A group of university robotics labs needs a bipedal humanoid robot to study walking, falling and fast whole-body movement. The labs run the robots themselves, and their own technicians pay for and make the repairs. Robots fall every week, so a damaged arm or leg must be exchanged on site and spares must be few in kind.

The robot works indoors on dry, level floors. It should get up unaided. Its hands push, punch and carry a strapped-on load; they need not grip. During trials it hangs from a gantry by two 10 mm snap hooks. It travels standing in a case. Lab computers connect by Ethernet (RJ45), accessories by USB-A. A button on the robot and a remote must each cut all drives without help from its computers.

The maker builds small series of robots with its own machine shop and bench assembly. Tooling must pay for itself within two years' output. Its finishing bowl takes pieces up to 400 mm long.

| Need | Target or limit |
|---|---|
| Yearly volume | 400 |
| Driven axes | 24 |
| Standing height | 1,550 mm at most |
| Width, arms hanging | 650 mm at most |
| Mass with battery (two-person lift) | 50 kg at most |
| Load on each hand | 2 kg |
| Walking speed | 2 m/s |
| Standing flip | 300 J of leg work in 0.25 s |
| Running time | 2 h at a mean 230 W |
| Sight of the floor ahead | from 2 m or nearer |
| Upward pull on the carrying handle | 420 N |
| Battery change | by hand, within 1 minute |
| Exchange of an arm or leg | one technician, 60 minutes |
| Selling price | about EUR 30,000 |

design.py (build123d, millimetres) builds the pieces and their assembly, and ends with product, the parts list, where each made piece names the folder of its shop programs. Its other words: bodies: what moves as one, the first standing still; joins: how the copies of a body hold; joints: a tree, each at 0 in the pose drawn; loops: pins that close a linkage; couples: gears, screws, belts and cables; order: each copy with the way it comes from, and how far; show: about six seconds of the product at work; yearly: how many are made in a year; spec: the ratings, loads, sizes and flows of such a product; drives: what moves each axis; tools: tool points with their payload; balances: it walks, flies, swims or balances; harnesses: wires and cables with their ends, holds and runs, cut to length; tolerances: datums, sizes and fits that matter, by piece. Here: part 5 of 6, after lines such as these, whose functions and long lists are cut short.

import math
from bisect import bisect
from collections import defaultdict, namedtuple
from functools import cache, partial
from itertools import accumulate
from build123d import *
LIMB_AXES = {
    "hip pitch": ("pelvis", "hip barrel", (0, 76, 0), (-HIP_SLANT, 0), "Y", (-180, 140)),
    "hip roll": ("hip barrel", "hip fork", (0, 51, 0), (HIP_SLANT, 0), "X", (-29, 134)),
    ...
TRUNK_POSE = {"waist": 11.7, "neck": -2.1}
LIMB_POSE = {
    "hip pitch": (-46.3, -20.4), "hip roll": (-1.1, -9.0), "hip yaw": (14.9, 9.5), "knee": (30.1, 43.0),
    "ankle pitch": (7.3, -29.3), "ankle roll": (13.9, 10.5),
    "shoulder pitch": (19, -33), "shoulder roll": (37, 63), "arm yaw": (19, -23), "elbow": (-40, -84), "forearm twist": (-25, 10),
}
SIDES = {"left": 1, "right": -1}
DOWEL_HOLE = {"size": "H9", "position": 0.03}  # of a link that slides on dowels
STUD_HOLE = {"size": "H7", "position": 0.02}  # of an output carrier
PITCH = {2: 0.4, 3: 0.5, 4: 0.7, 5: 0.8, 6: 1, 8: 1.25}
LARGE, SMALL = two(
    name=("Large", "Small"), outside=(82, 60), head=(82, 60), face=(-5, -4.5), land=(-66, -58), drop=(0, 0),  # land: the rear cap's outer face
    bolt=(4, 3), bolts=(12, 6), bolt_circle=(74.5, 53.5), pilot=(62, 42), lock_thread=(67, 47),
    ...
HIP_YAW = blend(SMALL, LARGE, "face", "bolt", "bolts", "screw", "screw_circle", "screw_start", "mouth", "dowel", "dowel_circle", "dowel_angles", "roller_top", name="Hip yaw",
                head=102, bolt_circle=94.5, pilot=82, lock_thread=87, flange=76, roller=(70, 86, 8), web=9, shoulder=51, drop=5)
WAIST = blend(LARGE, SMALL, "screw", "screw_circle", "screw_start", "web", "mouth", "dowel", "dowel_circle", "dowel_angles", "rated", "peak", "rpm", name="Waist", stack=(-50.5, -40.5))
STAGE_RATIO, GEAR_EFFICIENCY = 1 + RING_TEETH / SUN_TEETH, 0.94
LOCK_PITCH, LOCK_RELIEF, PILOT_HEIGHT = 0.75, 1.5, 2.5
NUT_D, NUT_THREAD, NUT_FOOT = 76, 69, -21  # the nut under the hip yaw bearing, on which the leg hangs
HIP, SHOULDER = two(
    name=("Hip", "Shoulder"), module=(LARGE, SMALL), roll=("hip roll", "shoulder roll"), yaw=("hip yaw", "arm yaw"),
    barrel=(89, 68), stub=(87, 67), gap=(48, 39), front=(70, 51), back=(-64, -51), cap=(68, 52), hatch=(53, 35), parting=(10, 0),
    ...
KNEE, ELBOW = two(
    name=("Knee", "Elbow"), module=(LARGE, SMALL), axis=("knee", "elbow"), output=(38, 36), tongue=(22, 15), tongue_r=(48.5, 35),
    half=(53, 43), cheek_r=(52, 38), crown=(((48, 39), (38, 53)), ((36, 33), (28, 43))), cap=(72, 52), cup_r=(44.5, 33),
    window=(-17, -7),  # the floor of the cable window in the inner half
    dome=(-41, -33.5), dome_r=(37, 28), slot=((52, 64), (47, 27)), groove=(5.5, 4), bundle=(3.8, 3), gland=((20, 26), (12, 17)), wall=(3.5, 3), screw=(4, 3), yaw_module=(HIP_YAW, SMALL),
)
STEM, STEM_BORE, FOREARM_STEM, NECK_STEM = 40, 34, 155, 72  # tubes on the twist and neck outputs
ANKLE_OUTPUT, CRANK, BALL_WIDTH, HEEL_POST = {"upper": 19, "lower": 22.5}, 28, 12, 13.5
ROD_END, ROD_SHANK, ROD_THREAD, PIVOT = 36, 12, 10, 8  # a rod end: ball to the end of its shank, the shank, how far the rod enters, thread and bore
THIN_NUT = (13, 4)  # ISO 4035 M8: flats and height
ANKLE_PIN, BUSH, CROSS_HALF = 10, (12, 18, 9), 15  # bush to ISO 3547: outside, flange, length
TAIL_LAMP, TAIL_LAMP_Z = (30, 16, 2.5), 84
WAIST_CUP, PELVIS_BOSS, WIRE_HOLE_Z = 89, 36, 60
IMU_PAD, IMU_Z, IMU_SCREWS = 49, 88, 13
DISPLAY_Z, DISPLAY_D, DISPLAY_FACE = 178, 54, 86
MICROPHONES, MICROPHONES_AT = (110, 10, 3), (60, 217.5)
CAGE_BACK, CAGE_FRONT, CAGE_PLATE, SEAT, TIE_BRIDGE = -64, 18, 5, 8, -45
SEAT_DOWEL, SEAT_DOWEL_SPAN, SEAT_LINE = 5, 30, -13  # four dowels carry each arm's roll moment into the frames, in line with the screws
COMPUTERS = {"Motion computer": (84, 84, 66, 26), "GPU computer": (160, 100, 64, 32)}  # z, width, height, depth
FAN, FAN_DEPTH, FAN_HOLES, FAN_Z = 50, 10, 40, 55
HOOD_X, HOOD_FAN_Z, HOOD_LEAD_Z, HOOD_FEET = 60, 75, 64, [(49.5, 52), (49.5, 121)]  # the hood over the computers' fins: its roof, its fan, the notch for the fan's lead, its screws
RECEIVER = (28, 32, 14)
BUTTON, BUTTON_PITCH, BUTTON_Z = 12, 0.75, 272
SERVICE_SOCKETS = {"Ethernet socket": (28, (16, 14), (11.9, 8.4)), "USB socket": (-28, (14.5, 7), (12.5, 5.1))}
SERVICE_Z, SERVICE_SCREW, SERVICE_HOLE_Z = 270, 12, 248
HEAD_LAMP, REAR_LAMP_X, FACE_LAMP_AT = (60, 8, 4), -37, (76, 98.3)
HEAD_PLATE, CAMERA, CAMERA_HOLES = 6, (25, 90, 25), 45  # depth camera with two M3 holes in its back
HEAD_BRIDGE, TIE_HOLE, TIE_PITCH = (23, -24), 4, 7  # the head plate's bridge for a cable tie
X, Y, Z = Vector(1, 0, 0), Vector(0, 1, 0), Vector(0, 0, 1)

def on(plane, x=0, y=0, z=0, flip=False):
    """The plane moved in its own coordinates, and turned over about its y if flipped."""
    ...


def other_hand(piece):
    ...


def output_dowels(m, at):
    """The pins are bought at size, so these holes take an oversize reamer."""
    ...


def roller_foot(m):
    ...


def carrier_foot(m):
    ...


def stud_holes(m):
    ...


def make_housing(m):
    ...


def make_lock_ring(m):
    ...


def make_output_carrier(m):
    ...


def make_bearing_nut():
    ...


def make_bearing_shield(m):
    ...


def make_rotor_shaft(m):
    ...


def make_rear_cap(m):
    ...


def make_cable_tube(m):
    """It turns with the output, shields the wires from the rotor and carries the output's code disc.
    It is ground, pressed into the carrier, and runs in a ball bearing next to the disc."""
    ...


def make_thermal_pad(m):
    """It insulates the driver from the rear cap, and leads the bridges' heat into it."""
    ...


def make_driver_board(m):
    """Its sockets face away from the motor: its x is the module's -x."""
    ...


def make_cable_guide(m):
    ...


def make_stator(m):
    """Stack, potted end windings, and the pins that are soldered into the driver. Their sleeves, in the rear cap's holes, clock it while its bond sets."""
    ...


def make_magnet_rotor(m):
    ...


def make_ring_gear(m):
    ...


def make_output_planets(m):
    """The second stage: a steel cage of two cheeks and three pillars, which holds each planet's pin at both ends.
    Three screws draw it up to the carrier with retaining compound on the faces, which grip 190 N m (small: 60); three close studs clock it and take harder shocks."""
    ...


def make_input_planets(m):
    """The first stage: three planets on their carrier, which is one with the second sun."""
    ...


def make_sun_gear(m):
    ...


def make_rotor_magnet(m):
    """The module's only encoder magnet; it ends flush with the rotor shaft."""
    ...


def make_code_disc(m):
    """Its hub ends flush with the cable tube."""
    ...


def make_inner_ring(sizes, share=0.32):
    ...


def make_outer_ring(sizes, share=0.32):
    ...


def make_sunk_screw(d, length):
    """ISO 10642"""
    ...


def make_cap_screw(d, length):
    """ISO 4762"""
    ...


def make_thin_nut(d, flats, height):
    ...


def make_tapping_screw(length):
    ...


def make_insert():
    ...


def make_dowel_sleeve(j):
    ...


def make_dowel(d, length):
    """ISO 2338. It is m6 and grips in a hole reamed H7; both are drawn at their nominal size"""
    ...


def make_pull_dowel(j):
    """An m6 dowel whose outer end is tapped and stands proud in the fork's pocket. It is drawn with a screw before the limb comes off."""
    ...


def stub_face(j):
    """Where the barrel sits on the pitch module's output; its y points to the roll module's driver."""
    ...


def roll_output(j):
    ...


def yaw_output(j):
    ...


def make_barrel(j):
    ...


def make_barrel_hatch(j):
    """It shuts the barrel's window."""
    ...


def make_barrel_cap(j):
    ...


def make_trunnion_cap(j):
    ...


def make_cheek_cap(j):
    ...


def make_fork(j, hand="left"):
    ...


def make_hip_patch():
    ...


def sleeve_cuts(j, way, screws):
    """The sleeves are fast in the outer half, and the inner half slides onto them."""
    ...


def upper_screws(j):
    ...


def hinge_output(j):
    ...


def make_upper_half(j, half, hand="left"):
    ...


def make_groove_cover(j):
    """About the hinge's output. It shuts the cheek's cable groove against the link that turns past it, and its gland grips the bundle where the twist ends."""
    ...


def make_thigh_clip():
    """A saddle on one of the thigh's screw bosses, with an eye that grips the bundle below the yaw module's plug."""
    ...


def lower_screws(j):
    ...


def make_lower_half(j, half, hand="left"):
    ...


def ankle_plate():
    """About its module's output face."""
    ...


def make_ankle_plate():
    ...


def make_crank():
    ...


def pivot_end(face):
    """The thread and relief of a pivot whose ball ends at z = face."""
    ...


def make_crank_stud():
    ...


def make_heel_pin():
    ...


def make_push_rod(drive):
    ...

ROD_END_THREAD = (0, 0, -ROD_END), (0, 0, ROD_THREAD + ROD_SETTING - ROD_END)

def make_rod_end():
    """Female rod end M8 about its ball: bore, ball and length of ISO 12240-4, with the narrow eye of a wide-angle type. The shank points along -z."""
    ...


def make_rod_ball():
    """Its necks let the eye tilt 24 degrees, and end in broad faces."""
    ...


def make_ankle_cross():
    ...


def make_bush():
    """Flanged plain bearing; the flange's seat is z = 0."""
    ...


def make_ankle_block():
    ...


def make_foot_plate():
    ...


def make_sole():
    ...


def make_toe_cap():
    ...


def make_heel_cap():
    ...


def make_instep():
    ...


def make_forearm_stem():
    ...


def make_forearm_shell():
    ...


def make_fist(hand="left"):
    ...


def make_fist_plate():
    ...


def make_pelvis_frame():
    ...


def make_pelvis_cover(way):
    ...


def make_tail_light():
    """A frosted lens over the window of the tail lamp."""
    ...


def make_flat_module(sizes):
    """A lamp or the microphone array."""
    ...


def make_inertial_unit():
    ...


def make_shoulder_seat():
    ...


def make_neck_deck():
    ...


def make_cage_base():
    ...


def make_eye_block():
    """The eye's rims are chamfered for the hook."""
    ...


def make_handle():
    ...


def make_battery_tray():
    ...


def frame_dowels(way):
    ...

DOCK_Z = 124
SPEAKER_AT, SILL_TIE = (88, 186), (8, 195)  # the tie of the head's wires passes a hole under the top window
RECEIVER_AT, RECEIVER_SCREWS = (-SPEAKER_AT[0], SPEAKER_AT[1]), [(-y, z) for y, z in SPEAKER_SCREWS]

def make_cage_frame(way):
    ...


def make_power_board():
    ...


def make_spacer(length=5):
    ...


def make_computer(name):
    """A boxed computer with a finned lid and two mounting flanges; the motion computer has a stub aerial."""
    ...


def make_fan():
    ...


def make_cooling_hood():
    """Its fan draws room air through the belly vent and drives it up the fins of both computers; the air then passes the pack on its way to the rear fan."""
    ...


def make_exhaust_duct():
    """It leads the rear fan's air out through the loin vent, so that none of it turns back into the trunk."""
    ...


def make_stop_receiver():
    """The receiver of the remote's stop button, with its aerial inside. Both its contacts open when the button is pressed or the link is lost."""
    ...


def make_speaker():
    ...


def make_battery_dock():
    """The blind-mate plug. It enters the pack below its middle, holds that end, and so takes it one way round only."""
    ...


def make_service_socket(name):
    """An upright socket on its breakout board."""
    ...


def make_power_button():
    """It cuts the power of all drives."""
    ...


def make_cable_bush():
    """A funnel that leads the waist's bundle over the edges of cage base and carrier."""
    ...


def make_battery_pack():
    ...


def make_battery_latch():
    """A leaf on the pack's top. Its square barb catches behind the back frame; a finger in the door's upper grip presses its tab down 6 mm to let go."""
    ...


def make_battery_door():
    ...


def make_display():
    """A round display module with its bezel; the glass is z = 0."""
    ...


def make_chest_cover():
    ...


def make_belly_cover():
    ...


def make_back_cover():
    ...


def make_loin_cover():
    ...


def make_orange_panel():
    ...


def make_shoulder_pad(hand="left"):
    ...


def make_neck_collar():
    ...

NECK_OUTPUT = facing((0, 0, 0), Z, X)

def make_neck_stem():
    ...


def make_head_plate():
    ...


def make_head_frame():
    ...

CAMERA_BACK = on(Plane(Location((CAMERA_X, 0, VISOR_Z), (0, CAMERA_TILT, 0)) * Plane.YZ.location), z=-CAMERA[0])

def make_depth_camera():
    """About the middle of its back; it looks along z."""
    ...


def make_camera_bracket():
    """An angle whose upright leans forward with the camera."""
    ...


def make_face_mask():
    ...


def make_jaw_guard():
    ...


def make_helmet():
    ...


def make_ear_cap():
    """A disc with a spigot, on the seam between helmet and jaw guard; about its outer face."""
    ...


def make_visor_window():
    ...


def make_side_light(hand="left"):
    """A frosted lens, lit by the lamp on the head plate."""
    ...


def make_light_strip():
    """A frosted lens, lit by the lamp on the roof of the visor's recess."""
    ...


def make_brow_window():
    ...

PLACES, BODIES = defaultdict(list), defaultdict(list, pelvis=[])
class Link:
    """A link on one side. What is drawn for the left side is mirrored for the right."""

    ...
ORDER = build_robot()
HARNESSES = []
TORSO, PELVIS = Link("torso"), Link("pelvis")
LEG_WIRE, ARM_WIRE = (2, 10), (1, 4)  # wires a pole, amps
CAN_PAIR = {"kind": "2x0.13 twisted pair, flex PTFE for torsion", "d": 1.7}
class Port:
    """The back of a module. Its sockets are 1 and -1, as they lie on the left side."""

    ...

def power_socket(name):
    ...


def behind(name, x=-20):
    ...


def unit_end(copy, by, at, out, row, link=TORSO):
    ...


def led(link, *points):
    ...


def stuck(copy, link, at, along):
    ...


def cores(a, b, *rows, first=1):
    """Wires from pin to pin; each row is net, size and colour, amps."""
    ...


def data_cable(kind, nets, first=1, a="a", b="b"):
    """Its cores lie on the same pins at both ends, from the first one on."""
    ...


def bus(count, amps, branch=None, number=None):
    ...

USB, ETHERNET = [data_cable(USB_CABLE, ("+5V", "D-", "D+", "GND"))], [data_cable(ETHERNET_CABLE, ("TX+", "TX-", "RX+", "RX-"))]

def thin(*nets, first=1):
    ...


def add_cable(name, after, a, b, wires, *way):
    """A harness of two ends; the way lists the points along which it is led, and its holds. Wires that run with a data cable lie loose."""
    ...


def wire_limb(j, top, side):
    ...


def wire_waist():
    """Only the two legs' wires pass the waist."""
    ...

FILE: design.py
def wire_torso():
    front, back = CAGE_FRONT + CAGE_PLATE + 11, CAGE_BACK - CAGE_PLATE - 2.4
    (low, narrow, _, _), (high, wide, tall, _) = COMPUTERS.values()
    for side, number in zip(SIDES, (3, 4)):
        half, name = Link("torso", side), side + " arm"
        add_cable(name, "@neck drive", power_socket(name), Port(side + " shoulder pitch").socket(-1), bus(*ARM_WIRE, name, number),
                  *led(half, (-20, 55, 66), (-4, 62, 96)), stuck("Front frame", half, (CAGE_FRONT - 1.7, 63, 135), Z), half.point((6, 64, 188)))
    add_cable("neck", "@neck drive", power_socket("neck"), Port("neck").socket(-1), bus(1, 0.5, "neck", 3), *led(TORSO, (-22, 52, 44), (-8, 70, 80)),
              stuck("Front frame", TORSO, (CAGE_FRONT - 1.5, 72, 140), Z), *led(TORSO, (13, 56, 200), (10, 30, 228)))
    add_cable("battery", "Battery tray-1", power_socket("battery"), unit_end("Battery dock", "lead", (7, 15, DOCK_Z), Y, Z) | {"pitch": 5},
              cores("a", "b", ("GND", "AWG12 silicone black", 15), ("PACK", "AWG12 silicone red", 15)), *led(TORSO, (-42, 48, 80), (-36, 58, 104), (-4, 57, 120), (7, 40, 124)))
    for name, z, y, out in (("Motion computer", low + 8, narrow / 2, 70), ("GPU computer", high, wide / 2, 80)):
        key, *holds = (name, stuck("Front frame", TORSO, (front - 9.5, -68, 128), Z)) if z == high else (name.lower(),)
        add_cable(key + " supply", "Speaker-1", power_socket(key), unit_end(name, "Micro-Fit 1x2", (front, -y, z), -Y, Z) | {"keyed": "by length and label"},
                  cores("a", "b", ("+48V_" + name.upper().replace(" ", "_"), "AWG22 PTFE red", 0.6), ("GND", "AWG22 PTFE black", 0.6)),
                  behind(key, out - 96), *led(TORSO, (0, -out, 78), (front - 4, -out, 96)), *holds, TORSO.point((front, -y - 20, z - 3)))
    add_cable("buses", "Speaker-1", power_socket("buses"), unit_end("Motion computer", "JST GH 10", (front, -narrow / 2, low - 12), -Y, Z),
              [*(data_cable(CAN_PAIR, (f"CANH{n}", f"CANL{n}"), 2 * n - 1) for n in range(1, 5)), *thin("RUN", "GND", first=9)],
              *led(TORSO, (-14, -30, 50), (-10, -62, 47), (22, -72, 60), (front, -58, low - 12)))
    add_cable("stop button", "Panel nut-1", power_socket("stop button"), unit_end("Power button", "lead", (CAGE_BACK + 4, 0, BUTTON_Z), X, Y), thin("ALIVE", "READY"),
              *led(TORSO, (-30, -22, 76), (-52, -56, 92)), stuck("Back frame", TORSO, (CAGE_BACK + 1, -64, 157), Z), *led(TORSO, (-58, -54, 230), (-54, -20, 266)))
    add_cable("fan", "Fan-1", power_socket("fan"), unit_end("Fan", "lead", (CAGE_BACK - 10, -FAN / 2, FAN_Z - 12), -Y, Z), thin("+12V", "GND"), *led(TORSO, (-30, -30, 40), (-60, -60, 42), (-74, -48, 43)))
    add_cable("hood fan", "Fan-2", power_socket("hood fan"), unit_end("Fan", "lead", (HOOD_X + 5, -FAN / 2, HOOD_LEAD_Z), -Y, Z) | {"on": "Fan-2"}, thin("+12V", "GND"),
              *led(TORSO, (-8, -62, 40), (10, -70, 44), (40, -62, 52), (HOOD_X + 3, -50, HOOD_LEAD_Z), (HOOD_X + 3, -40, HOOD_LEAD_Z)))
    add_cable("stop receiver", "Speaker-1", power_socket("stop receiver"), unit_end("Stop receiver", "JST GH 5", (front - 3, RECEIVER_AT[0] + RECEIVER[0] / 2, RECEIVER_AT[1] - 6), Y, Z),
              thin("+12V", "GND", "READY", "ENABLE1", "ENABLE2"), *led(TORSO, (-18, -42, 44), (-14, -76, 58), (10, -84, 100)),
              stuck("Front frame", TORSO, (front - 9.6, -78, 146), Z), *led(TORSO, (front - 7, -66, 162), (front - 5, -59, 175)))
    add_cable("ethernet", "Speaker-1", unit_end("Motion computer", "JST GH 4", (front, narrow / 2, low), Y, Z), unit_end("GPU computer", "JST GH 4", (front, wide / 2, high - 8), Y, Z),
              ETHERNET, *led(TORSO, (front, 62, low + 12), (front, 68, high - 20)))
    add_cable("speaker", "Speaker-1", unit_end("GPU computer", "JST GH 2", (front, wide / 2, high + 4), Y, Z), unit_end("Speaker", "lead", (front - 3, SPEAKER_AT[0] - 16, SPEAKER_AT[1]), -Y, Z),
              thin("SPK+", "SPK-"), TORSO.point((front, 63, 175)))
    roof = high + tall / 2
    add_cable("display", "Speaker-1", unit_end("GPU computer", "JST GH 4", (front + 4, -20, roof), Z, Y), unit_end("Display", "JST GH 4", (DISPLAY_FACE - 10, 0, DISPLAY_Z), -X, Y),
              USB, *led(TORSO, (48, -24, 210), (62, -22, 190), (62, -10, 168)))
    add_cable("microphones", "Speaker-1", unit_end("GPU computer", "JST GH 4", (front + 4, 20, roof), Z, Y),
              unit_end("Microphone array", "JST GH 4", (MICROPHONES_AT[0] - MICROPHONES[2], 34, MICROPHONES_AT[1]), -X, Y) | {"keyed": "by label"}, USB, *led(TORSO, (30, 18, 212), (34, 28, 224)))
    add_cable("battery data", "Battery tray-1", power_socket("battery data"), unit_end("Battery dock", "lead", (7, -15, DOCK_Z), -Y, Z), [data_cable(CAN_PAIR, ("CANH4", "CANL4"))],
              *led(TORSO, (-22, -32, 70), (-20, -52, 92), (-4, -55, 118), (7, -40, 124)))
    (ethernet, left), (service, right) = ((unit_end(name, "JST GH 4", (back, y, SERVICE_Z - 7), -Z, Y), led(TORSO, (back - 1, y, SERVICE_HOLE_Z + 4), (CAGE_BACK, y, SERVICE_HOLE_Z - 1)))
                                          for name, (y, *_) in SERVICE_SOCKETS.items())
    add_cable("service ethernet", "Speaker-1", ethernet, unit_end("Motion computer", "JST GH 4", (front, narrow / 2, low - 14), Y, Z), ETHERNET,
              *left, TORSO.point((-58, 54, 226)), stuck("Back frame", TORSO, (CAGE_BACK + 1.2, 64, 157), Z), *led(TORSO, (-40, 72, 100), (20, 78, 72), (front, 60, low - 14)))
    add_cable("service USB", "Speaker-1", service, unit_end("GPU computer", "JST GH 4", (front, -36, roof), Z, Y), USB, *right, *led(TORSO, (-44, -38, 234), (0, -38, 220), (24, -36, 213)))
    add_cable("tail lamp", "Tail lamp-1", Port("right hip pitch").side_socket(), unit_end("Tail lamp", "lead", (-IMU_PAD - 1.2, 0, TAIL_LAMP_Z - TAIL_LAMP[1] / 2), -Z, Y, PELVIS),
              thin("+12V", "GND"), *led(PELVIS, (-30, -4, 55), (-44, 0, WIRE_HOLE_Z), (-50, 0, 66)))


def wire_head():
    """The wires of camera and lamps pass the neck's shaft together; the face's lamp is chained to the one on the head plate."""
    head, neck, (high, _, tall, _) = Link("head"), Port("neck"), COMPUTERS["GPU computer"]
    front, roof, lamp_top = CAGE_FRONT + CAGE_PLATE + 11, high + tall / 2, NECK_STEM + HEAD_PLATE + HEAD_LAMP[2]
    ends = {"a": unit_end("GPU computer", "JST GH 6", (front + 4, 37, roof), Z, Y), "b": unit_end("Depth camera", "lead", on(CAMERA_BACK, 0, CAMERA[2] / 2, 4).origin, CAMERA_BACK.y_dir, Y, head),
            "lamp": unit_end("Head lamp", "JST GH 2", (REAR_LAMP_X, -12, lamp_top), Z, Y, head)}
    runs = [["a", TORSO.point((28, 32, 210)), "sill"], ["sill", *led(TORSO, (14, -14, 207), (-4, -14, 220), (-16, -4, 221)), *neck.tube()[1:], *led(head, (0, 0, 20), (0, -8, 78), (-8, -21, 84)), "top"],
            ["top", *led(head, (-36, -25, 92), (-12, -20, 112), (30, -4, 120)), "b"], ["top", *led(head, (-42, -23, 90), (-44, -17, 104)), "lamp"]]
    bridge = {"tie": "Head plate-1", "at": head.point(on(NECK_OUTPUT, *HEAD_BRIDGE, NECK_STEM + HEAD_PLATE + 1.3).origin), "along": head.way(X)}
    sill = {"tie": "Front frame-1", "at": TORSO.point((CAGE_FRONT + CAGE_PLATE / 2, SILL_TIE[0], SILL_TIE[1] + 6.6)), "along": TORSO.way(-Y)}
    lamps = [[net, f"a.{pin + 4}", f"lamp.{pin}", wire, amps] for pin, (net, _, _, wire, amps) in enumerate(thin("+5V", "GND"), 1)]
    HARNESSES.append({"name": "Head", "after": "Depth camera-1", "ends": ends, "holds": {"sill": sill, "top": bridge},
                      "runs": [[start, length, *rest] for (start, *rest), length in zip(runs, CUT_LENGTHS["head"])], "wires": lamps, "cables": USB})
    x, z = FACE_LAMP_AT
    add_cable("face lamp", "Depth camera-1", unit_end("Head lamp", "JST GH 2", (REAR_LAMP_X, 12, lamp_top), Z, Y, head),
              unit_end("Head lamp", "JST GH 2", (x, 12, z + HEAD_LAMP[2]), Z, Y, head) | {"on": "Head lamp-2"}, thin("+5V", "GND"), *led(head, (-25, 16, 130), (20, 18, 140), (60, 14, 122)))


CUT_LENGTHS = {  # free lengths from end to hold to end
    "waist": (80, 80, 145, 34, 60), "hip pitch": (50,), "hip roll": (34, 138, 55), "hip lead": (34, 110), "hip yaw": (155, 29), "knee": (70, 105, 105, 34),
    "upper ankle": (130,), "lower ankle": (160,), "inertial unit": (80,),
    "arm": (105, 80), "shoulder roll": (29, 142, 35), "shoulder lead": (29, 85), "arm yaw": (155, 29), "elbow": (45, 90, 29), "forearm twist": (110,), "neck": (140, 130),
    "battery": (150,), "battery data": (145,), "motion computer supply": (145,), "GPU computer supply": (135, 50), "buses": (135,), "stop button": (160, 150), "fan": (130,),
    "hood fan": (130,), "stop receiver": (170, 55),
    "ethernet": (95,), "speaker": (32,), "display": (95,), "microphones": (120,), "service ethernet": (130, 180), "service USB": (145,), "tail lamp": (60,),
    "head": (54, 265, 140, 55), "face lamp": (170,)}
wire_waist()
wire_torso()
wire_head()
for limb_side in SIDES:
    wire_limb(KNEE, HIP, limb_side)
    wire_limb(ELBOW, SHOULDER, limb_side)
# ================================================================ pieces
ALUMINIUM, HARD_ALUMINIUM, CAST, NYLON, PLASTIC = "aluminium 6061-T6", "aluminium 7075-T6", "aluminium A356", "PA12", "PC-ABS"
STEEL = "alloy steel 42CrMo4"
# The castings are aged to T6 before they are milled, and the steel comes quenched and tempered; neither is a step of its own
OLIVE, GREY, LIGHT_GREY, DARK, BLACK = "#5b6334 paint", "#565d66 paint", "#7a8189 paint", "#41464e paint", "#2c2d32 paint"
SILVER, CORAL, ANODISED = "#d0d3d8 paint", "#fa6a4a paint", "black anodised"
ROD_END_NAME = "wide-angle female rod end M8, bore 8, 24 degrees, 10 kN"


def made(material, finish):
    return {"material": material, "finish": finish}


def tapped(d, start, end, male=False, pitch=None):
    return {"male": male, "d": d, "pitch": pitch or PITCH[d], "from": start, "to": end}


def unit(name, material, finish, grams, *threads):
    return {"bought": name, "material": material, "finish": finish, "grams": grams, "threads": list(threads)}


def motor(m):
    """Its torque covers the gears' losses."""
    rated, peak = (torque / STAGE_RATIO ** 2 / GEAR_EFFICIENCY for torque in (m.rated, m.peak))
    return f"frameless torque motor {m.stator} x {m.stack[1] - m.stack[0]:g}, bore {m.rotor_bore}, 48 V, {rated:.2f} N m, peak {peak:.2f} N m, with thermistor"


def gear_set(m):
    return f"two-stage planetary reducer gear set {STAGE_RATIO ** 2:g}:1, module {m.gear_module}, hollow suns, {m.peak} N m"


def roller_bearing(m):
    """It has no cage, and so more rollers. The large one bears a standing moment of 280 N m, the hip yaw's 520 and the small one 115."""
    rating = {LARGE.roller: 9.8, HIP_YAW.roller: 13.3, SMALL.roller: 6.3}[m.roller]
    return "sealed crossed roller bearing {} x {} x {}, full complement, static {} kN".format(*m.roller, rating)


def tube_bearing(m):
    return "greased miniature ball bearing {} x {} x {}".format(*m.tube_ball)


PIECES = {
    "Large housing": made(ALUMINIUM, ANODISED),
    "Large lock ring": made(ALUMINIUM, ANODISED),
    "Large output carrier": made(HARD_ALUMINIUM, "aluminium"),
    "Large bearing shield": made(ALUMINIUM, "aluminium"),
    "Large rotor shaft": made(HARD_ALUMINIUM, "aluminium"),
    "Large rear cap": made(ALUMINIUM, ANODISED),
    "Large cable tube": made("stainless steel 304", "stainless steel"),
    "Large motor stator": unit(motor(LARGE), "laminated steel and copper", "copper", 305),
    "Large motor rotor": unit(motor(LARGE), "steel with neodymium magnets", "nickel", 110),
    "Large ring gear": unit(gear_set(LARGE), "case-hardened steel", "steel", 158),
    "Large sun gear": unit(gear_set(LARGE), "case-hardened steel", "steel", 6),
    "Large first planet stage": unit(gear_set(LARGE), "case-hardened steel", "steel", 66),
    "Large second planet stage": unit(gear_set(LARGE), "case-hardened steel", "steel", 185),
    "Large crossed roller outer ring": unit(roller_bearing(LARGE), "bearing steel", "steel", 43),
    "Large crossed roller inner ring": unit(roller_bearing(LARGE), "bearing steel", "steel", 37),
    "Large rotor encoder magnet": unit("encoder ring magnet 28 x 15 x 3, diametral", "sintered neodymium", "nickel", 10),
    "Large code disc": unit("reflective absolute encoder disc 26 on a hub, bore 9", "aluminium", "aluminium", 1),
    "Large tube bearing outer ring": unit(tube_bearing(LARGE), "bearing steel", "steel", 0.7),
    "Large tube bearing inner ring": unit(tube_bearing(LARGE), "bearing steel", "steel", 0.7),
    "Ball bearing 6802 outer ring": {"bought": "BEARING 6802"},
    "Ball bearing 6802 inner ring": {"bought": "BEARING 6802"},
    "Small housing": made(ALUMINIUM, ANODISED),
    "Small lock ring": made(ALUMINIUM, ANODISED),
    "Small output carrier": made(HARD_ALUMINIUM, "aluminium"),
    "Small bearing shield": made(ALUMINIUM, "aluminium"),
    "Small rotor shaft": made(HARD_ALUMINIUM, "aluminium"),
    "Small rear cap": made(ALUMINIUM, ANODISED),
    "Small cable tube": made("stainless steel 304", "stainless steel"),
    "Small motor stator": unit(motor(SMALL), "laminated steel and copper", "copper", 138),
    "Small motor rotor": unit(motor(SMALL), "steel with neodymium magnets", "nickel", 34),
    "Small ring gear": unit(gear_set(SMALL), "case-hardened steel", "steel", 40),
    "Small sun gear": unit(gear_set(SMALL), "case-hardened steel", "steel", 3),
    "Small first planet stage": unit(gear_set(SMALL), "case-hardened steel", "steel", 36),
    "Small second planet stage": unit(gear_set(SMALL), "case-hardened steel", "steel", 76),
    "Small crossed roller outer ring": unit(roller_bearing(SMALL), "bearing steel", "steel", 29),
    "Small crossed roller inner ring": unit(roller_bearing(SMALL), "bearing steel", "steel", 21),
    "Small rotor encoder magnet": unit("encoder ring magnet 28 x 12 x 3, diametral", "sintered neodymium", "nickel", 11),
    "Small code disc": unit("reflective absolute encoder disc 26 on a hub, bore 7", "aluminium", "aluminium", 1),
    "Small tube bearing outer ring": unit(tube_bearing(SMALL), "bearing steel", "steel", 0.4),
    "Small tube bearing inner ring": unit(tube_bearing(SMALL), "bearing steel", "steel", 0.4),
    "Ball bearing 6801 outer ring": {"bought": "BEARING 6801"},
    "Ball bearing 6801 inner ring": {"bought": "BEARING 6801"},
    "Hip yaw housing": made(ALUMINIUM, ANODISED),
    "Hip yaw output carrier": made(HARD_ALUMINIUM, "aluminium"),
    "Hip yaw bearing nut": made(HARD_ALUMINIUM, ANODISED),
    "Hip yaw crossed roller outer ring": unit(roller_bearing(HIP_YAW), "bearing steel", "steel", 61),
    "Hip yaw crossed roller inner ring": unit(roller_bearing(HIP_YAW), "bearing steel", "steel", 54),
    "Waist output carrier": made(HARD_ALUMINIUM, "aluminium"),
    "Waist motor stator": unit(motor(WAIST), "laminated steel and copper", "copper", 175),
    "Waist motor rotor": unit(motor(WAIST), "steel with neodymium magnets", "nickel", 58),
    "Large thermal pad": made("silicone", "#9aa0a8 rubber"),  # glass-reinforced, heat-conducting sheet
    "Small thermal pad": made("silicone", "#9aa0a8 rubber"),
    "Large cable guide": made("PA6", "white plastic"),
    "Small cable guide": made("PA6", "white plastic"),
    "Large driver board": made("FR4", "black"),
    "Small driver board": made("FR4", "black"),
    "Power board": made("FR4", "black"),
    "Pelvis frame half": made(CAST, GREY),
    "Hip barrel": made(CAST, GREY),
    "Hip barrel hatch": made(NYLON, GREY),
    "Left shoulder barrel": made(CAST, GREY),
    "Left shoulder barrel hatch": made(NYLON, GREY),
    "Left hip fork": made(CAST, OLIVE),
    "Left shoulder fork": made(CAST, OLIVE),
    "Left thigh outer half": made(CAST, OLIVE),
    "Left thigh inner half": made(CAST, OLIVE),
    "Left shin outer half": made(CAST, OLIVE),
    "Left shin inner half": made(CAST, OLIVE),
    "Left upper arm outer half": made(CAST, OLIVE),
    "Left upper arm inner half": made(CAST, OLIVE),
    "Left elbow link outer half": made(CAST, OLIVE),
    "Left elbow link inner half": made(CAST, OLIVE),
    "Left fist": made("rubber", "#41464e rubber"),
    "Left shoulder pad": made(NYLON, LIGHT_GREY),
    "Right shoulder barrel": made(CAST, GREY),
    "Right shoulder barrel hatch": made(NYLON, GREY),
    "Right hip fork": made(CAST, OLIVE),
    "Right shoulder fork": made(CAST, OLIVE),
    "Right thigh outer half": made(CAST, OLIVE),
    "Right thigh inner half": made(CAST, OLIVE),
    "Right shin outer half": made(CAST, OLIVE),
    "Right shin inner half": made(CAST, OLIVE),
    "Right upper arm outer half": made(CAST, OLIVE),
    "Right upper arm inner half": made(CAST, OLIVE),
    "Right elbow link outer half": made(CAST, OLIVE),
    "Right elbow link inner half": made(CAST, OLIVE),
    "Right fist": made("rubber", "#41464e rubber"),
    "Right shoulder pad": made(NYLON, LIGHT_GREY),
    "Hip barrel cap": made(ALUMINIUM, ANODISED),
    "Shoulder barrel cap": made(ALUMINIUM, ANODISED),
    "Hip trunnion cap": made(HARD_ALUMINIUM, ANODISED),
    "Shoulder trunnion cap": made(HARD_ALUMINIUM, LIGHT_GREY),
    "Knee trunnion cap": made(HARD_ALUMINIUM, LIGHT_GREY),
    "Elbow trunnion cap": made(HARD_ALUMINIUM, LIGHT_GREY),
    "Hip cheek cap": made(ALUMINIUM, OLIVE),
    "Knee cheek cap": made(ALUMINIUM, LIGHT_GREY),
    "Elbow cheek cap": made(ALUMINIUM, LIGHT_GREY),
    "Shoulder cheek cap": made(ALUMINIUM, LIGHT_GREY),
    "Ankle motor plate": made(HARD_ALUMINIUM, ANODISED),
    "Ankle crank": made(STEEL, "blackened steel"),
    "Ankle cross": made(STEEL, "blackened steel"),
    "Ankle block": made(HARD_ALUMINIUM, ANODISED),
    "Cage base": made(ALUMINIUM, ANODISED),
    "Battery tray": made(ALUMINIUM, ANODISED),
    "Neck deck": made(ALUMINIUM, ANODISED),
    "Eye block": made(HARD_ALUMINIUM, ANODISED),
    "Shoulder seat": made(HARD_ALUMINIUM, ANODISED),
    "Foot plate": made(HARD_ALUMINIUM, ANODISED),
    "Front frame": made(ALUMINIUM, ANODISED),
    "Back frame": made(ALUMINIUM, ANODISED),
    "Handle": made("aluminium 5052-H32", "anodised aluminium"),
    "Sole": made("rubber", "black rubber"),
    "Long push rod": made(STEEL, "blackened steel"),
    "Short push rod": made(STEEL, "blackened steel"),
    "Crank stud": made(STEEL, "blackened steel"),
    "Heel pin": made(STEEL, "blackened steel"),
    "Forearm stem": made(ALUMINIUM, ANODISED),
    "Neck stem": made(ALUMINIUM, ANODISED),
    "Head plate": made(ALUMINIUM, ANODISED),
    "Toe cap": made(PLASTIC, SILVER),
    "Heel cap": made(PLASTIC, SILVER),
    "Hip patch": made(PLASTIC, SILVER),
    "Fist plate": made(PLASTIC, GREY),
    "Forearm shell": made(PLASTIC, OLIVE),

    "Chest cover": made(PLASTIC, OLIVE),
    "Belly cover": made(PLASTIC, DARK),
    "Back cover": made(PLASTIC, OLIVE),
    "Loin cover": made(PLASTIC, DARK),
    "Neck collar": made(PLASTIC, BLACK),
    "Battery door": made(PLASTIC, OLIVE),
    "Face mask": made(PLASTIC, OLIVE),
    "Jaw guard": made(PLASTIC, GREY),
    "Helmet": made(PLASTIC, GREY),
    "Pelvis front cover": made(PLASTIC, GREY),
    "Pelvis back cover": made(PLASTIC, GREY),
    "Instep": made("rubber", "#2c2d32 rubber"),
    "Battery latch": made(NYLON, "black plastic"),
    "Cable bush": made(NYLON, "black plastic"),
    "Tail light": made("resin", "white plastic"),
    "Orange panel": made(NYLON, CORAL),
    "Ear cap": made(NYLON, GREY),
    "Visor window": made("acrylic", "#10141c plastic"),
    "Camera bracket": made(NYLON, "black plastic"),
    "Left side light": made("resin", "white plastic"),
    "Right side light": made("resin", "white plastic"),
    "Light strip": made("resin", "white plastic"),
    "Brow window": made("resin", "#30343c plastic"),
    "Hip yaw lock ring": made(ALUMINIUM, ANODISED),
    "Head frame": made(ALUMINIUM, ANODISED),
    "Cooling hood": made(NYLON, "black plastic"),
    "Exhaust duct": made(NYLON, "black plastic"),
    "Knee groove cover": made(NYLON, "black plastic"),
    "Elbow groove cover": made(NYLON, "black plastic"),
    "Thigh clip": made(NYLON, "black plastic"),
    "Rod end": unit(ROD_END_NAME, "steel", "zinc steel", 24, tapped(PIVOT, *ROD_END_THREAD)),
    "Rod end ball": unit(ROD_END_NAME, "bearing steel", "steel", 10),
    "Flanged bush": unit("flanged composite bush 10 x 12 x 9, flange 18", "steel, lined with bronze and PTFE", "steel", 3.5),
    "Ankle pitch pin": {"bought": "ISO2338 10x65"},
    "Ankle roll pin": {"bought": "ISO2338 10x40"},
    "Inertial unit": unit("inertial measurement unit (IMU), 9 to 36 V 0.4 W, CAN", "aluminium case", "red paint", 20),
    "Motion computer": unit("x86 motion computer with four CAN ports, Wi-Fi and aerial, 18 to 60 V 15 W", "aluminium case", "black anodised", 260),
    "GPU computer": unit("GPU computer module in its case, 18 to 60 V 25 W", "aluminium case", "black anodised", 300),
    "Battery pack": unit("lithium-ion battery pack 13S2P 46.8 V 10 Ah, with protection board, thermistor, on/off button, soft start and CAN", "cells in a flame-retardant PC-ABS case", "black plastic", 2400),
    "Battery dock": unit("keyed blind-mate battery plug 60 V 60 A with two signal pins", "PA66 and brass", "black plastic", 22),
    "Depth camera": unit("depth camera 90 x 25 x 25, 5 V 2 W", "aluminium case", "aluminium", 72, *(tapped(3, (x, 0, 0), (x, 0, 6)) for x in (CAMERA_HOLES / 2, -CAMERA_HOLES / 2))),
    "Head lamp": unit("chainable white LED bar 60 x 8, 5 V 0.4 W", "LEDs in silicone", "white plastic", 3),
    "Tail lamp": unit("white LED module 30 x 16, 12 V 0.25 W", "LEDs on aluminium", "white plastic", 3),
    "Microphone array": unit("USB array of four microphones 110 x 10, 5 V 0.3 W", "FR4", "black plastic", 6),
    "Ethernet socket": unit("upright RJ45 socket on a breakout board", "PBT in a steel shell", "nickel", 7),
    "USB socket": unit("upright USB-A socket on a breakout board", "PBT in a steel shell", "nickel", 4),
    "Display": unit("round touch display module 54 mm with bezel, 5 V 1 W", "glass", "#16121f plastic", 35),
    "Fan": unit("fan 50 x 10, 12 V 1.2 W", "PBT", "black plastic", 20),
    "Speaker": unit("boxed speaker 32 mm, 4 ohm 3 W", "ABS", "black plastic", 22),
    "Stop receiver": unit("radio emergency stop receiver, two monitored relay contacts, 12 V 0.5 W", "ABS case", "yellow plastic", 18),
    "Power button": unit("latching push button 12 mm with a long head, 36 V 2 A", "stainless steel", "red plastic", 14, tapped(BUTTON, (0, 0, 0), (0, 0, -9), True, BUTTON_PITCH)),
    "Panel nut": unit("thin panel nut M12x0.75, hexagon 14, 2 thick, brass", "brass", "nickel", 1, tapped(BUTTON, (0, 0, 0), (0, 0, 2), pitch=BUTTON_PITCH)),
    "Threaded insert": {"bought": "INSERT M3x5.7"},
    "Dowel sleeve 6x8": unit("ground hollow dowel 6 x 4.3 x 8", "steel", "steel", 0.9),
    "Dowel sleeve 5x8": unit("ground hollow dowel 5 x 3.3 x 8", "steel", "steel", 0.7),
    "Spacer sleeve": unit("spacer sleeve 3.2 x 6 x 5", "aluminium", "aluminium", 0.3),
    "Hip tie sleeve": unit("spacer sleeve 3.2 x 6 x 16", "aluminium", "aluminium", 0.9),
    "Shoulder tie sleeve": unit("spacer sleeve 3.2 x 6 x 36", "aluminium", "aluminium", 2),
    "Sunk screw M2x6, thread lock": {"bought": "ISO10642 M2x6"},
    "Sunk screw M3x8, thread lock": {"bought": "ISO10642 M3x8"},
    "Sunk screw M4x10, thread lock": {"bought": "ISO10642 M4x10"},
    "Sunk screw M4x12, thread lock": {"bought": "ISO10642 M4x12"},
    "Sunk screw M5x12, thread lock": {"bought": "ISO10642 M5x12"},
    "Sunk screw M5x16, thread lock": {"bought": "ISO10642 M5x16"},
    "Cap screw M2x6, nylon patch": {"bought": "ISO4762 M2x6"},
    "Cap screw M3x8, nylon patch": {"bought": "ISO4762 M3x8"},
    "Cap screw M3x12, nylon patch": {"bought": "ISO4762 M3x12"},
    "Cap screw M3x16, nylon patch": {"bought": "ISO4762 M3x16"},
    "Cap screw M3x20, nylon patch": {"bought": "ISO4762 M3x20"},
    "Cap screw M3x40, nylon patch": {"bought": "ISO4762 M3x40"},
    "Cap screw M4x8, thread lock": {"bought": "ISO4762 M4x8"},
    "Cap screw M4x10, nylon patch": {"bought": "ISO4762 M4x10"},
    "Cap screw M4x16, nylon patch": {"bought": "ISO4762 M4x16"},
    "Cap screw M4x20, nylon patch": {"bought": "ISO4762 M4x20"},
    "Cap screw M5x10, thread lock": {"bought": "ISO4762 M5x10"},
    "Cap screw M6x16, nylon patch": {"bought": "ISO4762 M6x16"},
    "Thin nut M8, thread lock": {"bought": "ISO4035 M8"},
    "Tapping screw 2.9x9.5": {"bought": "TAPPING 2.9x9.5"},
    "Tapping screw 2.9x16": {"bought": "TAPPING 2.9x16"},
    "Dowel pin 3x4": {"bought": "ISO2338 3x4"},
    "Dowel pin 3x6": {"bought": "ISO2338 3x6"},
    "Dowel pin 3x8": {"bought": "ISO2338 3x8"},
    "Dowel pin 4x8": {"bought": "ISO2338 4x8"},
    "Dowel pin 5x10": {"bought": "ISO2338 5x10"},
    "Hip pull dowel": unit("dowel pin 4 m6 x 16 with pulling thread M2.5", "hardened steel", "steel", 1.4),
    "Shoulder pull dowel": unit("dowel pin 3 m6 x 12 with pulling thread M2", "hardened steel", "steel", 0.6),
}
for piece_name, entry in PIECES.items():
    if "bought" not in entry:
        entry["folder"] = piece_name.lower().replace(" ", "_")
for size in (LARGE, SMALL, HIP_YAW):
    lock = (size.lock_thread, (0, 0, size.face), (0, 0, size.roller_top))
    PIECES[size.name + " housing"]["threads"] = [tapped(*lock, pitch=LOCK_PITCH)]
    PIECES[size.name + " lock ring"]["threads"] = [tapped(*lock, male=True, pitch=LOCK_PITCH)]
for piece_name, thread_end, is_male in (("Hip yaw output carrier", carrier_foot(HIP_YAW), True), ("Hip yaw bearing nut", NUT_FOOT, False)):
    PIECES[piece_name]["threads"] = [tapped(NUT_THREAD, (0, 0, roller_foot(HIP_YAW) - 0.3), (0, 0, thread_end), is_male, LOCK_PITCH)]
for piece_name, ball_face, ends in (("Crank stud", 6 + BALL_WIDTH, [1]), ("Heel pin", HEEL_POST + BALL_WIDTH, [1, -1])):
    PIECES[piece_name]["threads"] = [tapped(PIVOT, *((0, 0, end * z) for _, z in pivot_end(ball_face)[:2]), male=True) for end in ends]


def banded(holes, band, hand=1):
    middles = [(on(hole.at, z=-hole.depth / 2).origin, hole.d) for hole in holes]
    return {"features": [{"at": (at.X, hand * at.Y, at.Z), "d": d, **band} for at, d in middles]}


def sliding_dowels(holes, hand=1):
    """Dowels are fast in one piece; the other slides onto them."""
    return banded(holes, DOWEL_HOLE, hand)


TOLERANCES = {"Hip barrel": sliding_dowels(output_dowels(LARGE, stub_face(HIP))), "Ankle motor plate": sliding_dowels(ankle_plate().cuts[-2:])}
TOLERANCES |= dict.fromkeys(("Ankle crank", "Cage base"), sliding_dowels(output_dowels(SMALL, Plane.XY)))
TOLERANCES |= {name: {"features": [{"at": on(hole.at, 0, -hole.d / 2, -CAGE_PLATE / 2).origin, **DOWEL_HOLE} for hole in frame_dowels(way)]} for name, way in (("Front frame", 1), ("Back frame", -1))}
DOWELLED = {
    **{j.name.lower() + " fork": [*output_dowels(j.module, roll_output(j)), *output_dowels(j.yaw_module, yaw_output(j))] for j in (HIP, SHOULDER)},
    "shoulder barrel": output_dowels(SMALL, stub_face(SHOULDER)),
    "thigh outer half": output_dowels(LARGE, hinge_output(KNEE)),
    "upper arm outer half": output_dowels(SMALL, hinge_output(ELBOW)),
    **{link + " inner half": sleeve_cuts(j, -1, screws(j)) for j in (KNEE, ELBOW) for link, screws in zip(LIMB_AXES[j.axis], (upper_screws, lower_screws))},
}
TOLERANCES |= {f"{side.capitalize()} {name}": sliding_dowels(holes, hand) for name, holes in DOWELLED.items() for side, hand in SIDES.items()}
TOLERANCES |= {m.name + " output carrier": banded(stud_holes(m), STUD_HOLE) for m in (LARGE, SMALL, HIP_YAW, WAIST)}


def copies(name, piece):
    return [place * piece for place in PLACES[name]]


if __name__ == "__main__":
    assembly = Compound(children=[
        *copies("Large housing", make_housing(LARGE)),  # Large housing
        *copies("Large lock ring", make_lock_ring(LARGE)),  # Large lock ring
        *copies("Large output carrier", make_output_carrier(LARGE)),  # Large output carrier
        *copies("Large bearing shield", make_bearing_shield(LARGE)),  # Large bearing shield
        *copies("Large rotor shaft", make_rotor_shaft(LARGE)),  # Large rotor shaft
        *copies("Large rear cap", make_rear_cap(LARGE)),  # Large rear cap
        *copies("Large cable tube", make_cable_tube(LARGE)),  # Large cable tube
        *copies("Large motor stator", make_stator(LARGE)),  # Large motor stator
        *copies("Large motor rotor", make_magnet_rotor(LARGE)),  # Large motor rotor
        *copies("Large ring gear", make_ring_gear(LARGE)),  # Large ring gear
        *copies("Large sun gear", make_sun_gear(LARGE)),  # Large sun gear
        *copies("Large first planet stage", make_input_planets(LARGE)),  # Large first planet stage
        *copies("Large second planet stage", make_output_planets(LARGE)),  # Large second planet stage
        *copies("Large crossed roller outer ring", make_outer_ring(LARGE.roller, 0.5)),  # Large crossed roller outer ring
        *copies("Large crossed roller inner ring", make_inner_ring(LARGE.roller, 0.5)),  # Large crossed roller inner ring
        *copies("Large rotor encoder magnet", make_rotor_magnet(LARGE)),  # Large rotor encoder magnet
        *copies("Large code disc", make_code_disc(LARGE)),  # Large code disc
        *copies("Large tube bearing outer ring", make_outer_ring(LARGE.tube_ball)),  # Large tube bearing outer ring
        *copies("Large tube bearing inner ring", make_inner_ring(LARGE.tube_ball)),  # Large tube bearing inner ring
        *copies("Ball bearing 6802 outer ring", make_outer_ring(LARGE.ball)),  # Ball bearing 6802 outer ring
        *copies("Ball bearing 6802 inner ring", make_inner_ring(LARGE.ball)),  # Ball bearing 6802 inner ring
        *copies("Small housing", make_housing(SMALL)),  # Small housing
        *copies("Small lock ring", make_lock_ring(SMALL)),  # Small lock ring
        *copies("Small output carrier", make_output_carrier(SMALL)),  # Small output carrier
        *copies("Small bearing shield", make_bearing_shield(SMALL)),  # Small bearing shield
        *copies("Small rotor shaft", make_rotor_shaft(SMALL)),  # Small rotor shaft
        *copies("Small rear cap", make_rear_cap(SMALL)),  # Small rear cap
        *copies("Small cable tube", make_cable_tube(SMALL)),  # Small cable tube
        *copies("Small motor stator", make_stator(SMALL)),  # Small motor stator
        *copies("Small motor rotor", make_magnet_rotor(SMALL)),  # Small motor rotor
        *copies("Small ring gear", make_ring_gear(SMALL)),  # Small ring gear
        *copies("Small sun gear", make_sun_gear(SMALL)),  # Small sun gear
        *copies("Small first planet stage", make_input_planets(SMALL)),  # Small first planet stage
        *copies("Small second planet stage", make_output_planets(SMALL)),  # Small second planet stage
        *copies("Small crossed roller outer ring", make_outer_ring(SMALL.roller, 0.5)),  # Small crossed roller outer ring
        *copies("Small crossed roller inner ring", make_inner_ring(SMALL.roller, 0.5)),  # Small crossed roller inner ring
        *copies("Small rotor encoder magnet", make_rotor_magnet(SMALL)),  # Small rotor encoder magnet
        *copies("Small code disc", make_code_disc(SMALL)),  # Small code disc
        *copies("Small tube bearing outer ring", make_outer_ring(SMALL.tube_ball)),  # Small tube bearing outer ring
        *copies("Small tube bearing inner ring", make_inner_ring(SMALL.tube_ball)),  # Small tube bearing inner ring
        *copies("Ball bearing 6801 outer ring", make_outer_ring(SMALL.ball)),  # Ball bearing 6801 outer ring
        *copies("Ball bearing 6801 inner ring", make_inner_ring(SMALL.ball)),  # Ball bearing 6801 inner ring
        *copies("Hip yaw housing", make_housing(HIP_YAW)),  # Hip yaw housing
        *copies("Hip yaw output carrier", make_output_carrier(HIP_YAW)),  # Hip yaw output carrier
        *copies("Hip yaw bearing nut", make_bearing_nut()),  # Hip yaw bearing nut
        *copies("Hip yaw crossed roller outer ring", make_outer_ring(HIP_YAW.roller, 0.5)),  # Hip yaw crossed roller outer ring
        *copies("Hip yaw crossed roller inner ring", make_inner_ring(HIP_YAW.roller, 0.5)),  # Hip yaw crossed roller inner ring
        *copies("Waist output carrier", make_output_carrier(WAIST)),  # Waist output carrier
        *copies("Waist motor stator", make_stator(WAIST)),  # Waist motor stator
        *copies("Waist motor rotor", make_magnet_rotor(WAIST)),  # Waist motor rotor
        *copies("Large thermal pad", make_thermal_pad(LARGE)),  # Large thermal pad
        *copies("Small thermal pad", make_thermal_pad(SMALL)),  # Small thermal pad
        *copies("Large cable guide", make_cable_guide(LARGE)),  # Large cable guide
        *copies("Small cable guide", make_cable_guide(SMALL)),  # Small cable guide
        *copies("Large driver board", make_driver_board(LARGE)),  # Large driver board
        *copies("Small driver board", make_driver_board(SMALL)),  # Small driver board
        *copies("Power board", make_power_board()),  # Power board
        *copies("Pelvis frame half", make_pelvis_frame()),  # Pelvis frame half
        *copies("Hip barrel", make_barrel(HIP)),  # Hip barrel
        *copies("Hip barrel hatch", make_barrel_hatch(HIP)),  # Hip barrel hatch
        *copies("Left shoulder barrel", make_barrel(SHOULDER)),  # Left shoulder barrel
        *copies("Left shoulder barrel hatch", make_barrel_hatch(SHOULDER)),  # Left shoulder barrel hatch
        *copies("Left hip fork", make_fork(HIP, "left")),  # Left hip fork
        *copies("Left shoulder fork", make_fork(SHOULDER, "left")),  # Left shoulder fork
        *copies("Left thigh outer half", make_upper_half(KNEE, "outer", "left")),  # Left thigh outer half
        *copies("Left thigh inner half", make_upper_half(KNEE, "inner", "left")),  # Left thigh inner half
        *copies("Left shin outer half", make_lower_half(KNEE, "outer", "left")),  # Left shin outer half
        *copies("Left shin inner half", make_lower_half(KNEE, "inner", "left")),  # Left shin inner half
        *copies("Left upper arm outer half", make_upper_half(ELBOW, "outer", "left")),  # Left upper arm outer half
        *copies("Left upper arm inner half", make_upper_half(ELBOW, "inner", "left")),  # Left upper arm inner half
        *copies("Left elbow link outer half", make_lower_half(ELBOW, "outer", "left")),  # Left elbow link outer half
        *copies("Left elbow link inner half", make_lower_half(ELBOW, "inner", "left")),  # Left elbow link inner half
        *copies("Left fist", make_fist("left")),  # Left fist
        *copies("Left shoulder pad", make_shoulder_pad("left")),  # Left shoulder pad
        *copies("Right shoulder barrel", other_hand(make_barrel(SHOULDER))),  # Right shoulder barrel
        *copies("Right shoulder barrel hatch", other_hand(make_barrel_hatch(SHOULDER))),  # Right shoulder barrel hatch
        *copies("Right hip fork", make_fork(HIP, "right")),  # Right hip fork
        *copies("Right shoulder fork", make_fork(SHOULDER, "right")),  # Right shoulder fork
        *copies("Right thigh outer half", make_upper_half(KNEE, "outer", "right")),  # Right thigh outer half
        *copies("Right thigh inner half", make_upper_half(KNEE, "inner", "right")),  # Right thigh inner half
        *copies("Right shin outer half", make_lower_half(KNEE, "outer", "right")),  # Right shin outer half
        *copies("Right shin inner half", make_lower_half(KNEE, "inner", "right")),  # Right shin inner half
        *copies("Right upper arm outer half", make_upper_half(ELBOW, "outer", "right")),  # Right upper arm outer half
        *copies("Right upper arm inner half", make_upper_half(ELBOW, "inner", "right")),  # Right upper arm inner half
        *copies("Right elbow link outer half", make_lower_half(ELBOW, "outer", "right")),  # Right elbow link outer half
        *copies("Right elbow link inner half", make_lower_half(ELBOW, "inner", "right")),  # Right elbow link inner half
        *copies("Right fist", make_fist("right")),  # Right fist
        *copies("Right shoulder pad", make_shoulder_pad("right")),  # Right shoulder pad
        *copies("Hip barrel cap", make_barrel_cap(HIP)),  # Hip barrel cap
        *copies("Shoulder barrel cap", make_barrel_cap(SHOULDER)),  # Shoulder barrel cap
        *copies("Hip trunnion cap", make_trunnion_cap(HIP)),  # Hip trunnion cap
        *copies("Shoulder trunnion cap", make_trunnion_cap(SHOULDER)),  # Shoulder trunnion cap
        *copies("Knee trunnion cap", make_trunnion_cap(KNEE)),  # Knee trunnion cap
        *copies("Elbow trunnion cap", make_trunnion_cap(ELBOW)),  # Elbow trunnion cap
        *copies("Hip cheek cap", make_cheek_cap(HIP)),  # Hip cheek cap
        *copies("Knee cheek cap", make_cheek_cap(KNEE)),  # Knee cheek cap
        *copies("Elbow cheek cap", make_cheek_cap(ELBOW)),  # Elbow cheek cap
        *copies("Shoulder cheek cap", make_cheek_cap(SHOULDER)),  # Shoulder cheek cap
        *copies("Ankle motor plate", make_ankle_plate()),  # Ankle motor plate
        *copies("Ankle crank", make_crank()),  # Ankle crank
        *copies("Ankle cross", make_ankle_cross()),  # Ankle cross
        *copies("Ankle block", make_ankle_block()),  # Ankle block
        *copies("Cage base", make_cage_base()),  # Cage base
        *copies("Battery tray", make_battery_tray()),  # Battery tray
        *copies("Neck deck", make_neck_deck()),  # Neck deck
        *copies("Eye block", make_eye_block()),  # Eye block
        *copies("Shoulder seat", make_shoulder_seat()),  # Shoulder seat
        *copies("Foot plate", make_foot_plate()),  # Foot plate
        *copies("Front frame", make_cage_frame(1)),  # Front frame
        *copies("Back frame", make_cage_frame(-1)),  # Back frame
        *copies("Handle", make_handle()),  # Handle
        *copies("Sole", make_sole()),  # Sole
        *copies("Long push rod", make_push_rod("upper")),  # Long push rod
        *copies("Short push rod", make_push_rod("lower")),  # Short push rod
        *copies("Crank stud", make_crank_stud()),  # Crank stud
        *copies("Heel pin", make_heel_pin()),  # Heel pin
        *copies("Forearm stem", make_forearm_stem()),  # Forearm stem
        *copies("Neck stem", make_neck_stem()),  # Neck stem
        *copies("Head plate", make_head_plate()),  # Head plate
        *copies("Toe cap", make_toe_cap()),  # Toe cap
        *copies("Heel cap", make_heel_cap()),  # Heel cap
        *copies("Hip patch", make_hip_patch()),  # Hip patch
        *copies("Fist plate", make_fist_plate()),  # Fist plate
        *copies("Forearm shell", make_forearm_shell()),  # Forearm shell
        *copies("Chest cover", make_chest_cover()),  # Chest cover
        *copies("Belly cover", make_belly_cover()),  # Belly cover
        *copies("Back cover", make_back_cover()),  # Back cover
        *copies("Loin cover", make_loin_cover()),  # Loin cover
        *copies("Neck collar", make_neck_collar()),  # Neck collar
        *copies("Battery door", make_battery_door()),  # Battery door
        *copies("Face mask", make_face_mask()),  # Face mask
        *copies("Jaw guard", make_jaw_guard()),  # Jaw guard
        *copies("Helmet", make_helmet()),  # Helmet
        *copies("Pelvis front cover", make_pelvis_cover(1)),  # Pelvis front cover
        *copies("Pelvis back cover", make_pelvis_cover(-1)),  # Pelvis back cover
        *copies("Instep", make_instep()),  # Instep
        *copies("Battery latch", make_battery_latch()),  # Battery latch
        *copies("Cable bush", make_cable_bush()),  # Cable bush
        *copies("Tail light", make_tail_light()),  # Tail light
        *copies("Orange panel", make_orange_panel()),  # Orange panel
        *copies("Ear cap", make_ear_cap()),  # Ear cap
        *copies("Visor window", make_visor_window()),  # Visor window
        *copies("Camera bracket", make_camera_bracket()),  # Camera bracket
        *copies("Left side light", make_side_light("left")),  # Left side light
        *copies("Right side light", make_side_light("right")),  # Right side light
        *copies("Light strip", make_light_strip()),  # Light strip
        *copies("Brow window", make_brow_window()),  # Brow window
        *copies("Hip yaw lock ring", make_lock_ring(HIP_YAW)),  # Hip yaw lock ring
        *copies("Head frame", make_head_frame()),  # Head frame
        *copies("Cooling hood", make_cooling_hood()),  # Cooling hood
        *copies("Exhaust duct", make_exhaust_duct()),  # Exhaust duct
        *copies("Knee groove cover", make_groove_cover(KNEE)),  # Knee groove cover
        *copies("Elbow groove cover", make_groove_cover(ELBOW)),  # Elbow groove cover
        *copies("Thigh clip", make_thigh_clip()),  # Thigh clip
        *copies("Rod end", make_rod_end()),  # Rod end
        *copies("Rod end ball", make_rod_ball()),  # Rod end ball
        *copies("Flanged bush", make_bush()),  # Flanged bush
        *copies("Ankle pitch pin", make_dowel(ANKLE_PIN, 65)),  # Ankle pitch pin
        *copies("Ankle roll pin", make_dowel(ANKLE_PIN, 40)),  # Ankle roll pin
        *copies("Inertial unit", make_inertial_unit()),  # Inertial unit
        *copies("Motion computer", make_computer("Motion computer")),  # Motion computer
        *copies("GPU computer", make_computer("GPU computer")),  # GPU computer
        *copies("Battery pack", make_battery_pack()),  # Battery pack
        *copies("Battery dock", make_battery_dock()),  # Battery dock
        *copies("Depth camera", make_depth_camera()),  # Depth camera
        *copies("Head lamp", make_flat_module(HEAD_LAMP)),  # Head lamp
        *copies("Tail lamp", make_flat_module(TAIL_LAMP)),  # Tail lamp
        *copies("Microphone array", make_flat_module(MICROPHONES)),  # Microphone array
        *copies("Ethernet socket", make_service_socket("Ethernet socket")),  # Ethernet socket
        *copies("USB socket", make_service_socket("USB socket")),  # USB socket
        *copies("Display", make_display()),  # Display
        *copies("Fan", make_fan()),  # Fan
        *copies("Speaker", make_speaker()),  # Speaker
        *copies("Stop receiver", make_stop_receiver()),  # Stop receiver
        *copies("Power button", make_power_button()),  # Power button
        *copies("Panel nut", make_thin_nut(BUTTON, 14, 2)),  # Panel nut
        *copies("Threaded insert", make_insert()),  # Threaded insert
        *copies("Dowel sleeve 6x8", make_dowel_sleeve(KNEE)),  # Dowel sleeve 6x8
        *copies("Dowel sleeve 5x8", make_dowel_sleeve(ELBOW)),  # Dowel sleeve 5x8
        *copies("Spacer sleeve", make_spacer()),  # Spacer sleeve
        *copies("Hip tie sleeve", make_spacer(HIP.tie_post[1])),  # Hip tie sleeve
        *copies("Shoulder tie sleeve", make_spacer(SHOULDER.tie_post[1])),  # Shoulder tie sleeve
        *copies("Sunk screw M2x6, thread lock", make_sunk_screw(2, 6)),  # Sunk screw M2x6, thread lock
        *copies("Sunk screw M3x8, thread lock", make_sunk_screw(3, 8)),  # Sunk screw M3x8, thread lock
        *copies("Sunk screw M4x10, thread lock", make_sunk_screw(4, 10)),  # Sunk screw M4x10, thread lock
        *copies("Sunk screw M4x12, thread lock", make_sunk_screw(4, 12)),  # Sunk screw M4x12, thread lock
        *copies("Sunk screw M5x12, thread lock", make_sunk_screw(5, 12)),  # Sunk screw M5x12, thread lock
        *copies("Sunk screw M5x16, thread lock", make_sunk_screw(5, 16)),  # Sunk screw M5x16, thread lock
        *copies("Cap screw M2x6, nylon patch", make_cap_screw(2, 6)),  # Cap screw M2x6, nylon patch
        *copies("Cap screw M3x8, nylon patch", make_cap_screw(3, 8)),  # Cap screw M3x8, nylon patch
        *copies("Cap screw M3x12, nylon patch", make_cap_screw(3, 12)),  # Cap screw M3x12, nylon patch
        *copies("Cap screw M3x16, nylon patch", make_cap_screw(3, 16)),  # Cap screw M3x16, nylon patch
        *copies("Cap screw M3x20, nylon patch", make_cap_screw(3, 20)),  # Cap screw M3x20, nylon patch
        *copies("Cap screw M3x40, nylon patch", make_cap_screw(3, 40)),  # Cap screw M3x40, nylon patch
        *copies("Cap screw M4x8, thread lock", make_cap_screw(4, 8)),  # Cap screw M4x8, thread lock
        *copies("Cap screw M4x10, nylon patch", make_cap_screw(4, 10)),  # Cap screw M4x10, nylon patch
        *copies("Cap screw M4x16, nylon patch", make_cap_screw(4, 16)),  # Cap screw M4x16, nylon patch
        *copies("Cap screw M4x20, nylon patch", make_cap_screw(4, 20)),  # Cap screw M4x20, nylon patch
        *copies("Cap screw M5x10, thread lock", make_cap_screw(5, 10)),  # Cap screw M5x10, thread lock
        *copies("Cap screw M6x16, nylon patch", make_cap_screw(6, 16)),  # Cap screw M6x16, nylon patch
        *copies("Thin nut M8, thread lock", make_thin_nut(PIVOT, *THIN_NUT)),  # Thin nut M8, thread lock
        *copies("Tapping screw 2.9x9.5", make_tapping_screw(9.5)),  # Tapping screw 2.9x9.5
        *copies("Tapping screw 2.9x16", make_tapping_screw(16)),  # Tapping screw 2.9x16
        *copies("Dowel pin 3x4", make_dowel(3, SMALL.ring_pin)),  # Dowel pin 3x4
        *copies("Dowel pin 3x6", make_dowel(3, LARGE.ring_pin)),  # Dowel pin 3x6
        *copies("Dowel pin 3x8", make_dowel(3, 8)),  # Dowel pin 3x8
        *copies("Dowel pin 4x8", make_dowel(4, 8)),  # Dowel pin 4x8
        *copies("Dowel pin 5x10", make_dowel(SEAT_DOWEL, 10)),  # Dowel pin 5x10
        *copies("Hip pull dowel", make_pull_dowel(HIP)),  # Hip pull dowel
        *copies("Shoulder pull dowel", make_pull_dowel(SHOULDER)),  # Shoulder pull dowel
    ])

def stance(**angles):
    """An angle holds for both sides, or is (left, right)."""
    move = {}
    for word, angle in angles.items():
        axis = word.replace("_", " ")
        if axis in TRUNK_POSE:
            move[axis] = angle - TRUNK_POSE[axis]
        else:
            pair = angle if isinstance(angle, tuple) else (angle, angle)
            move |= {f"{side} {axis}": to - start for side, to, start in zip(SIDES, pair, LIMB_POSE[axis])}
    return move
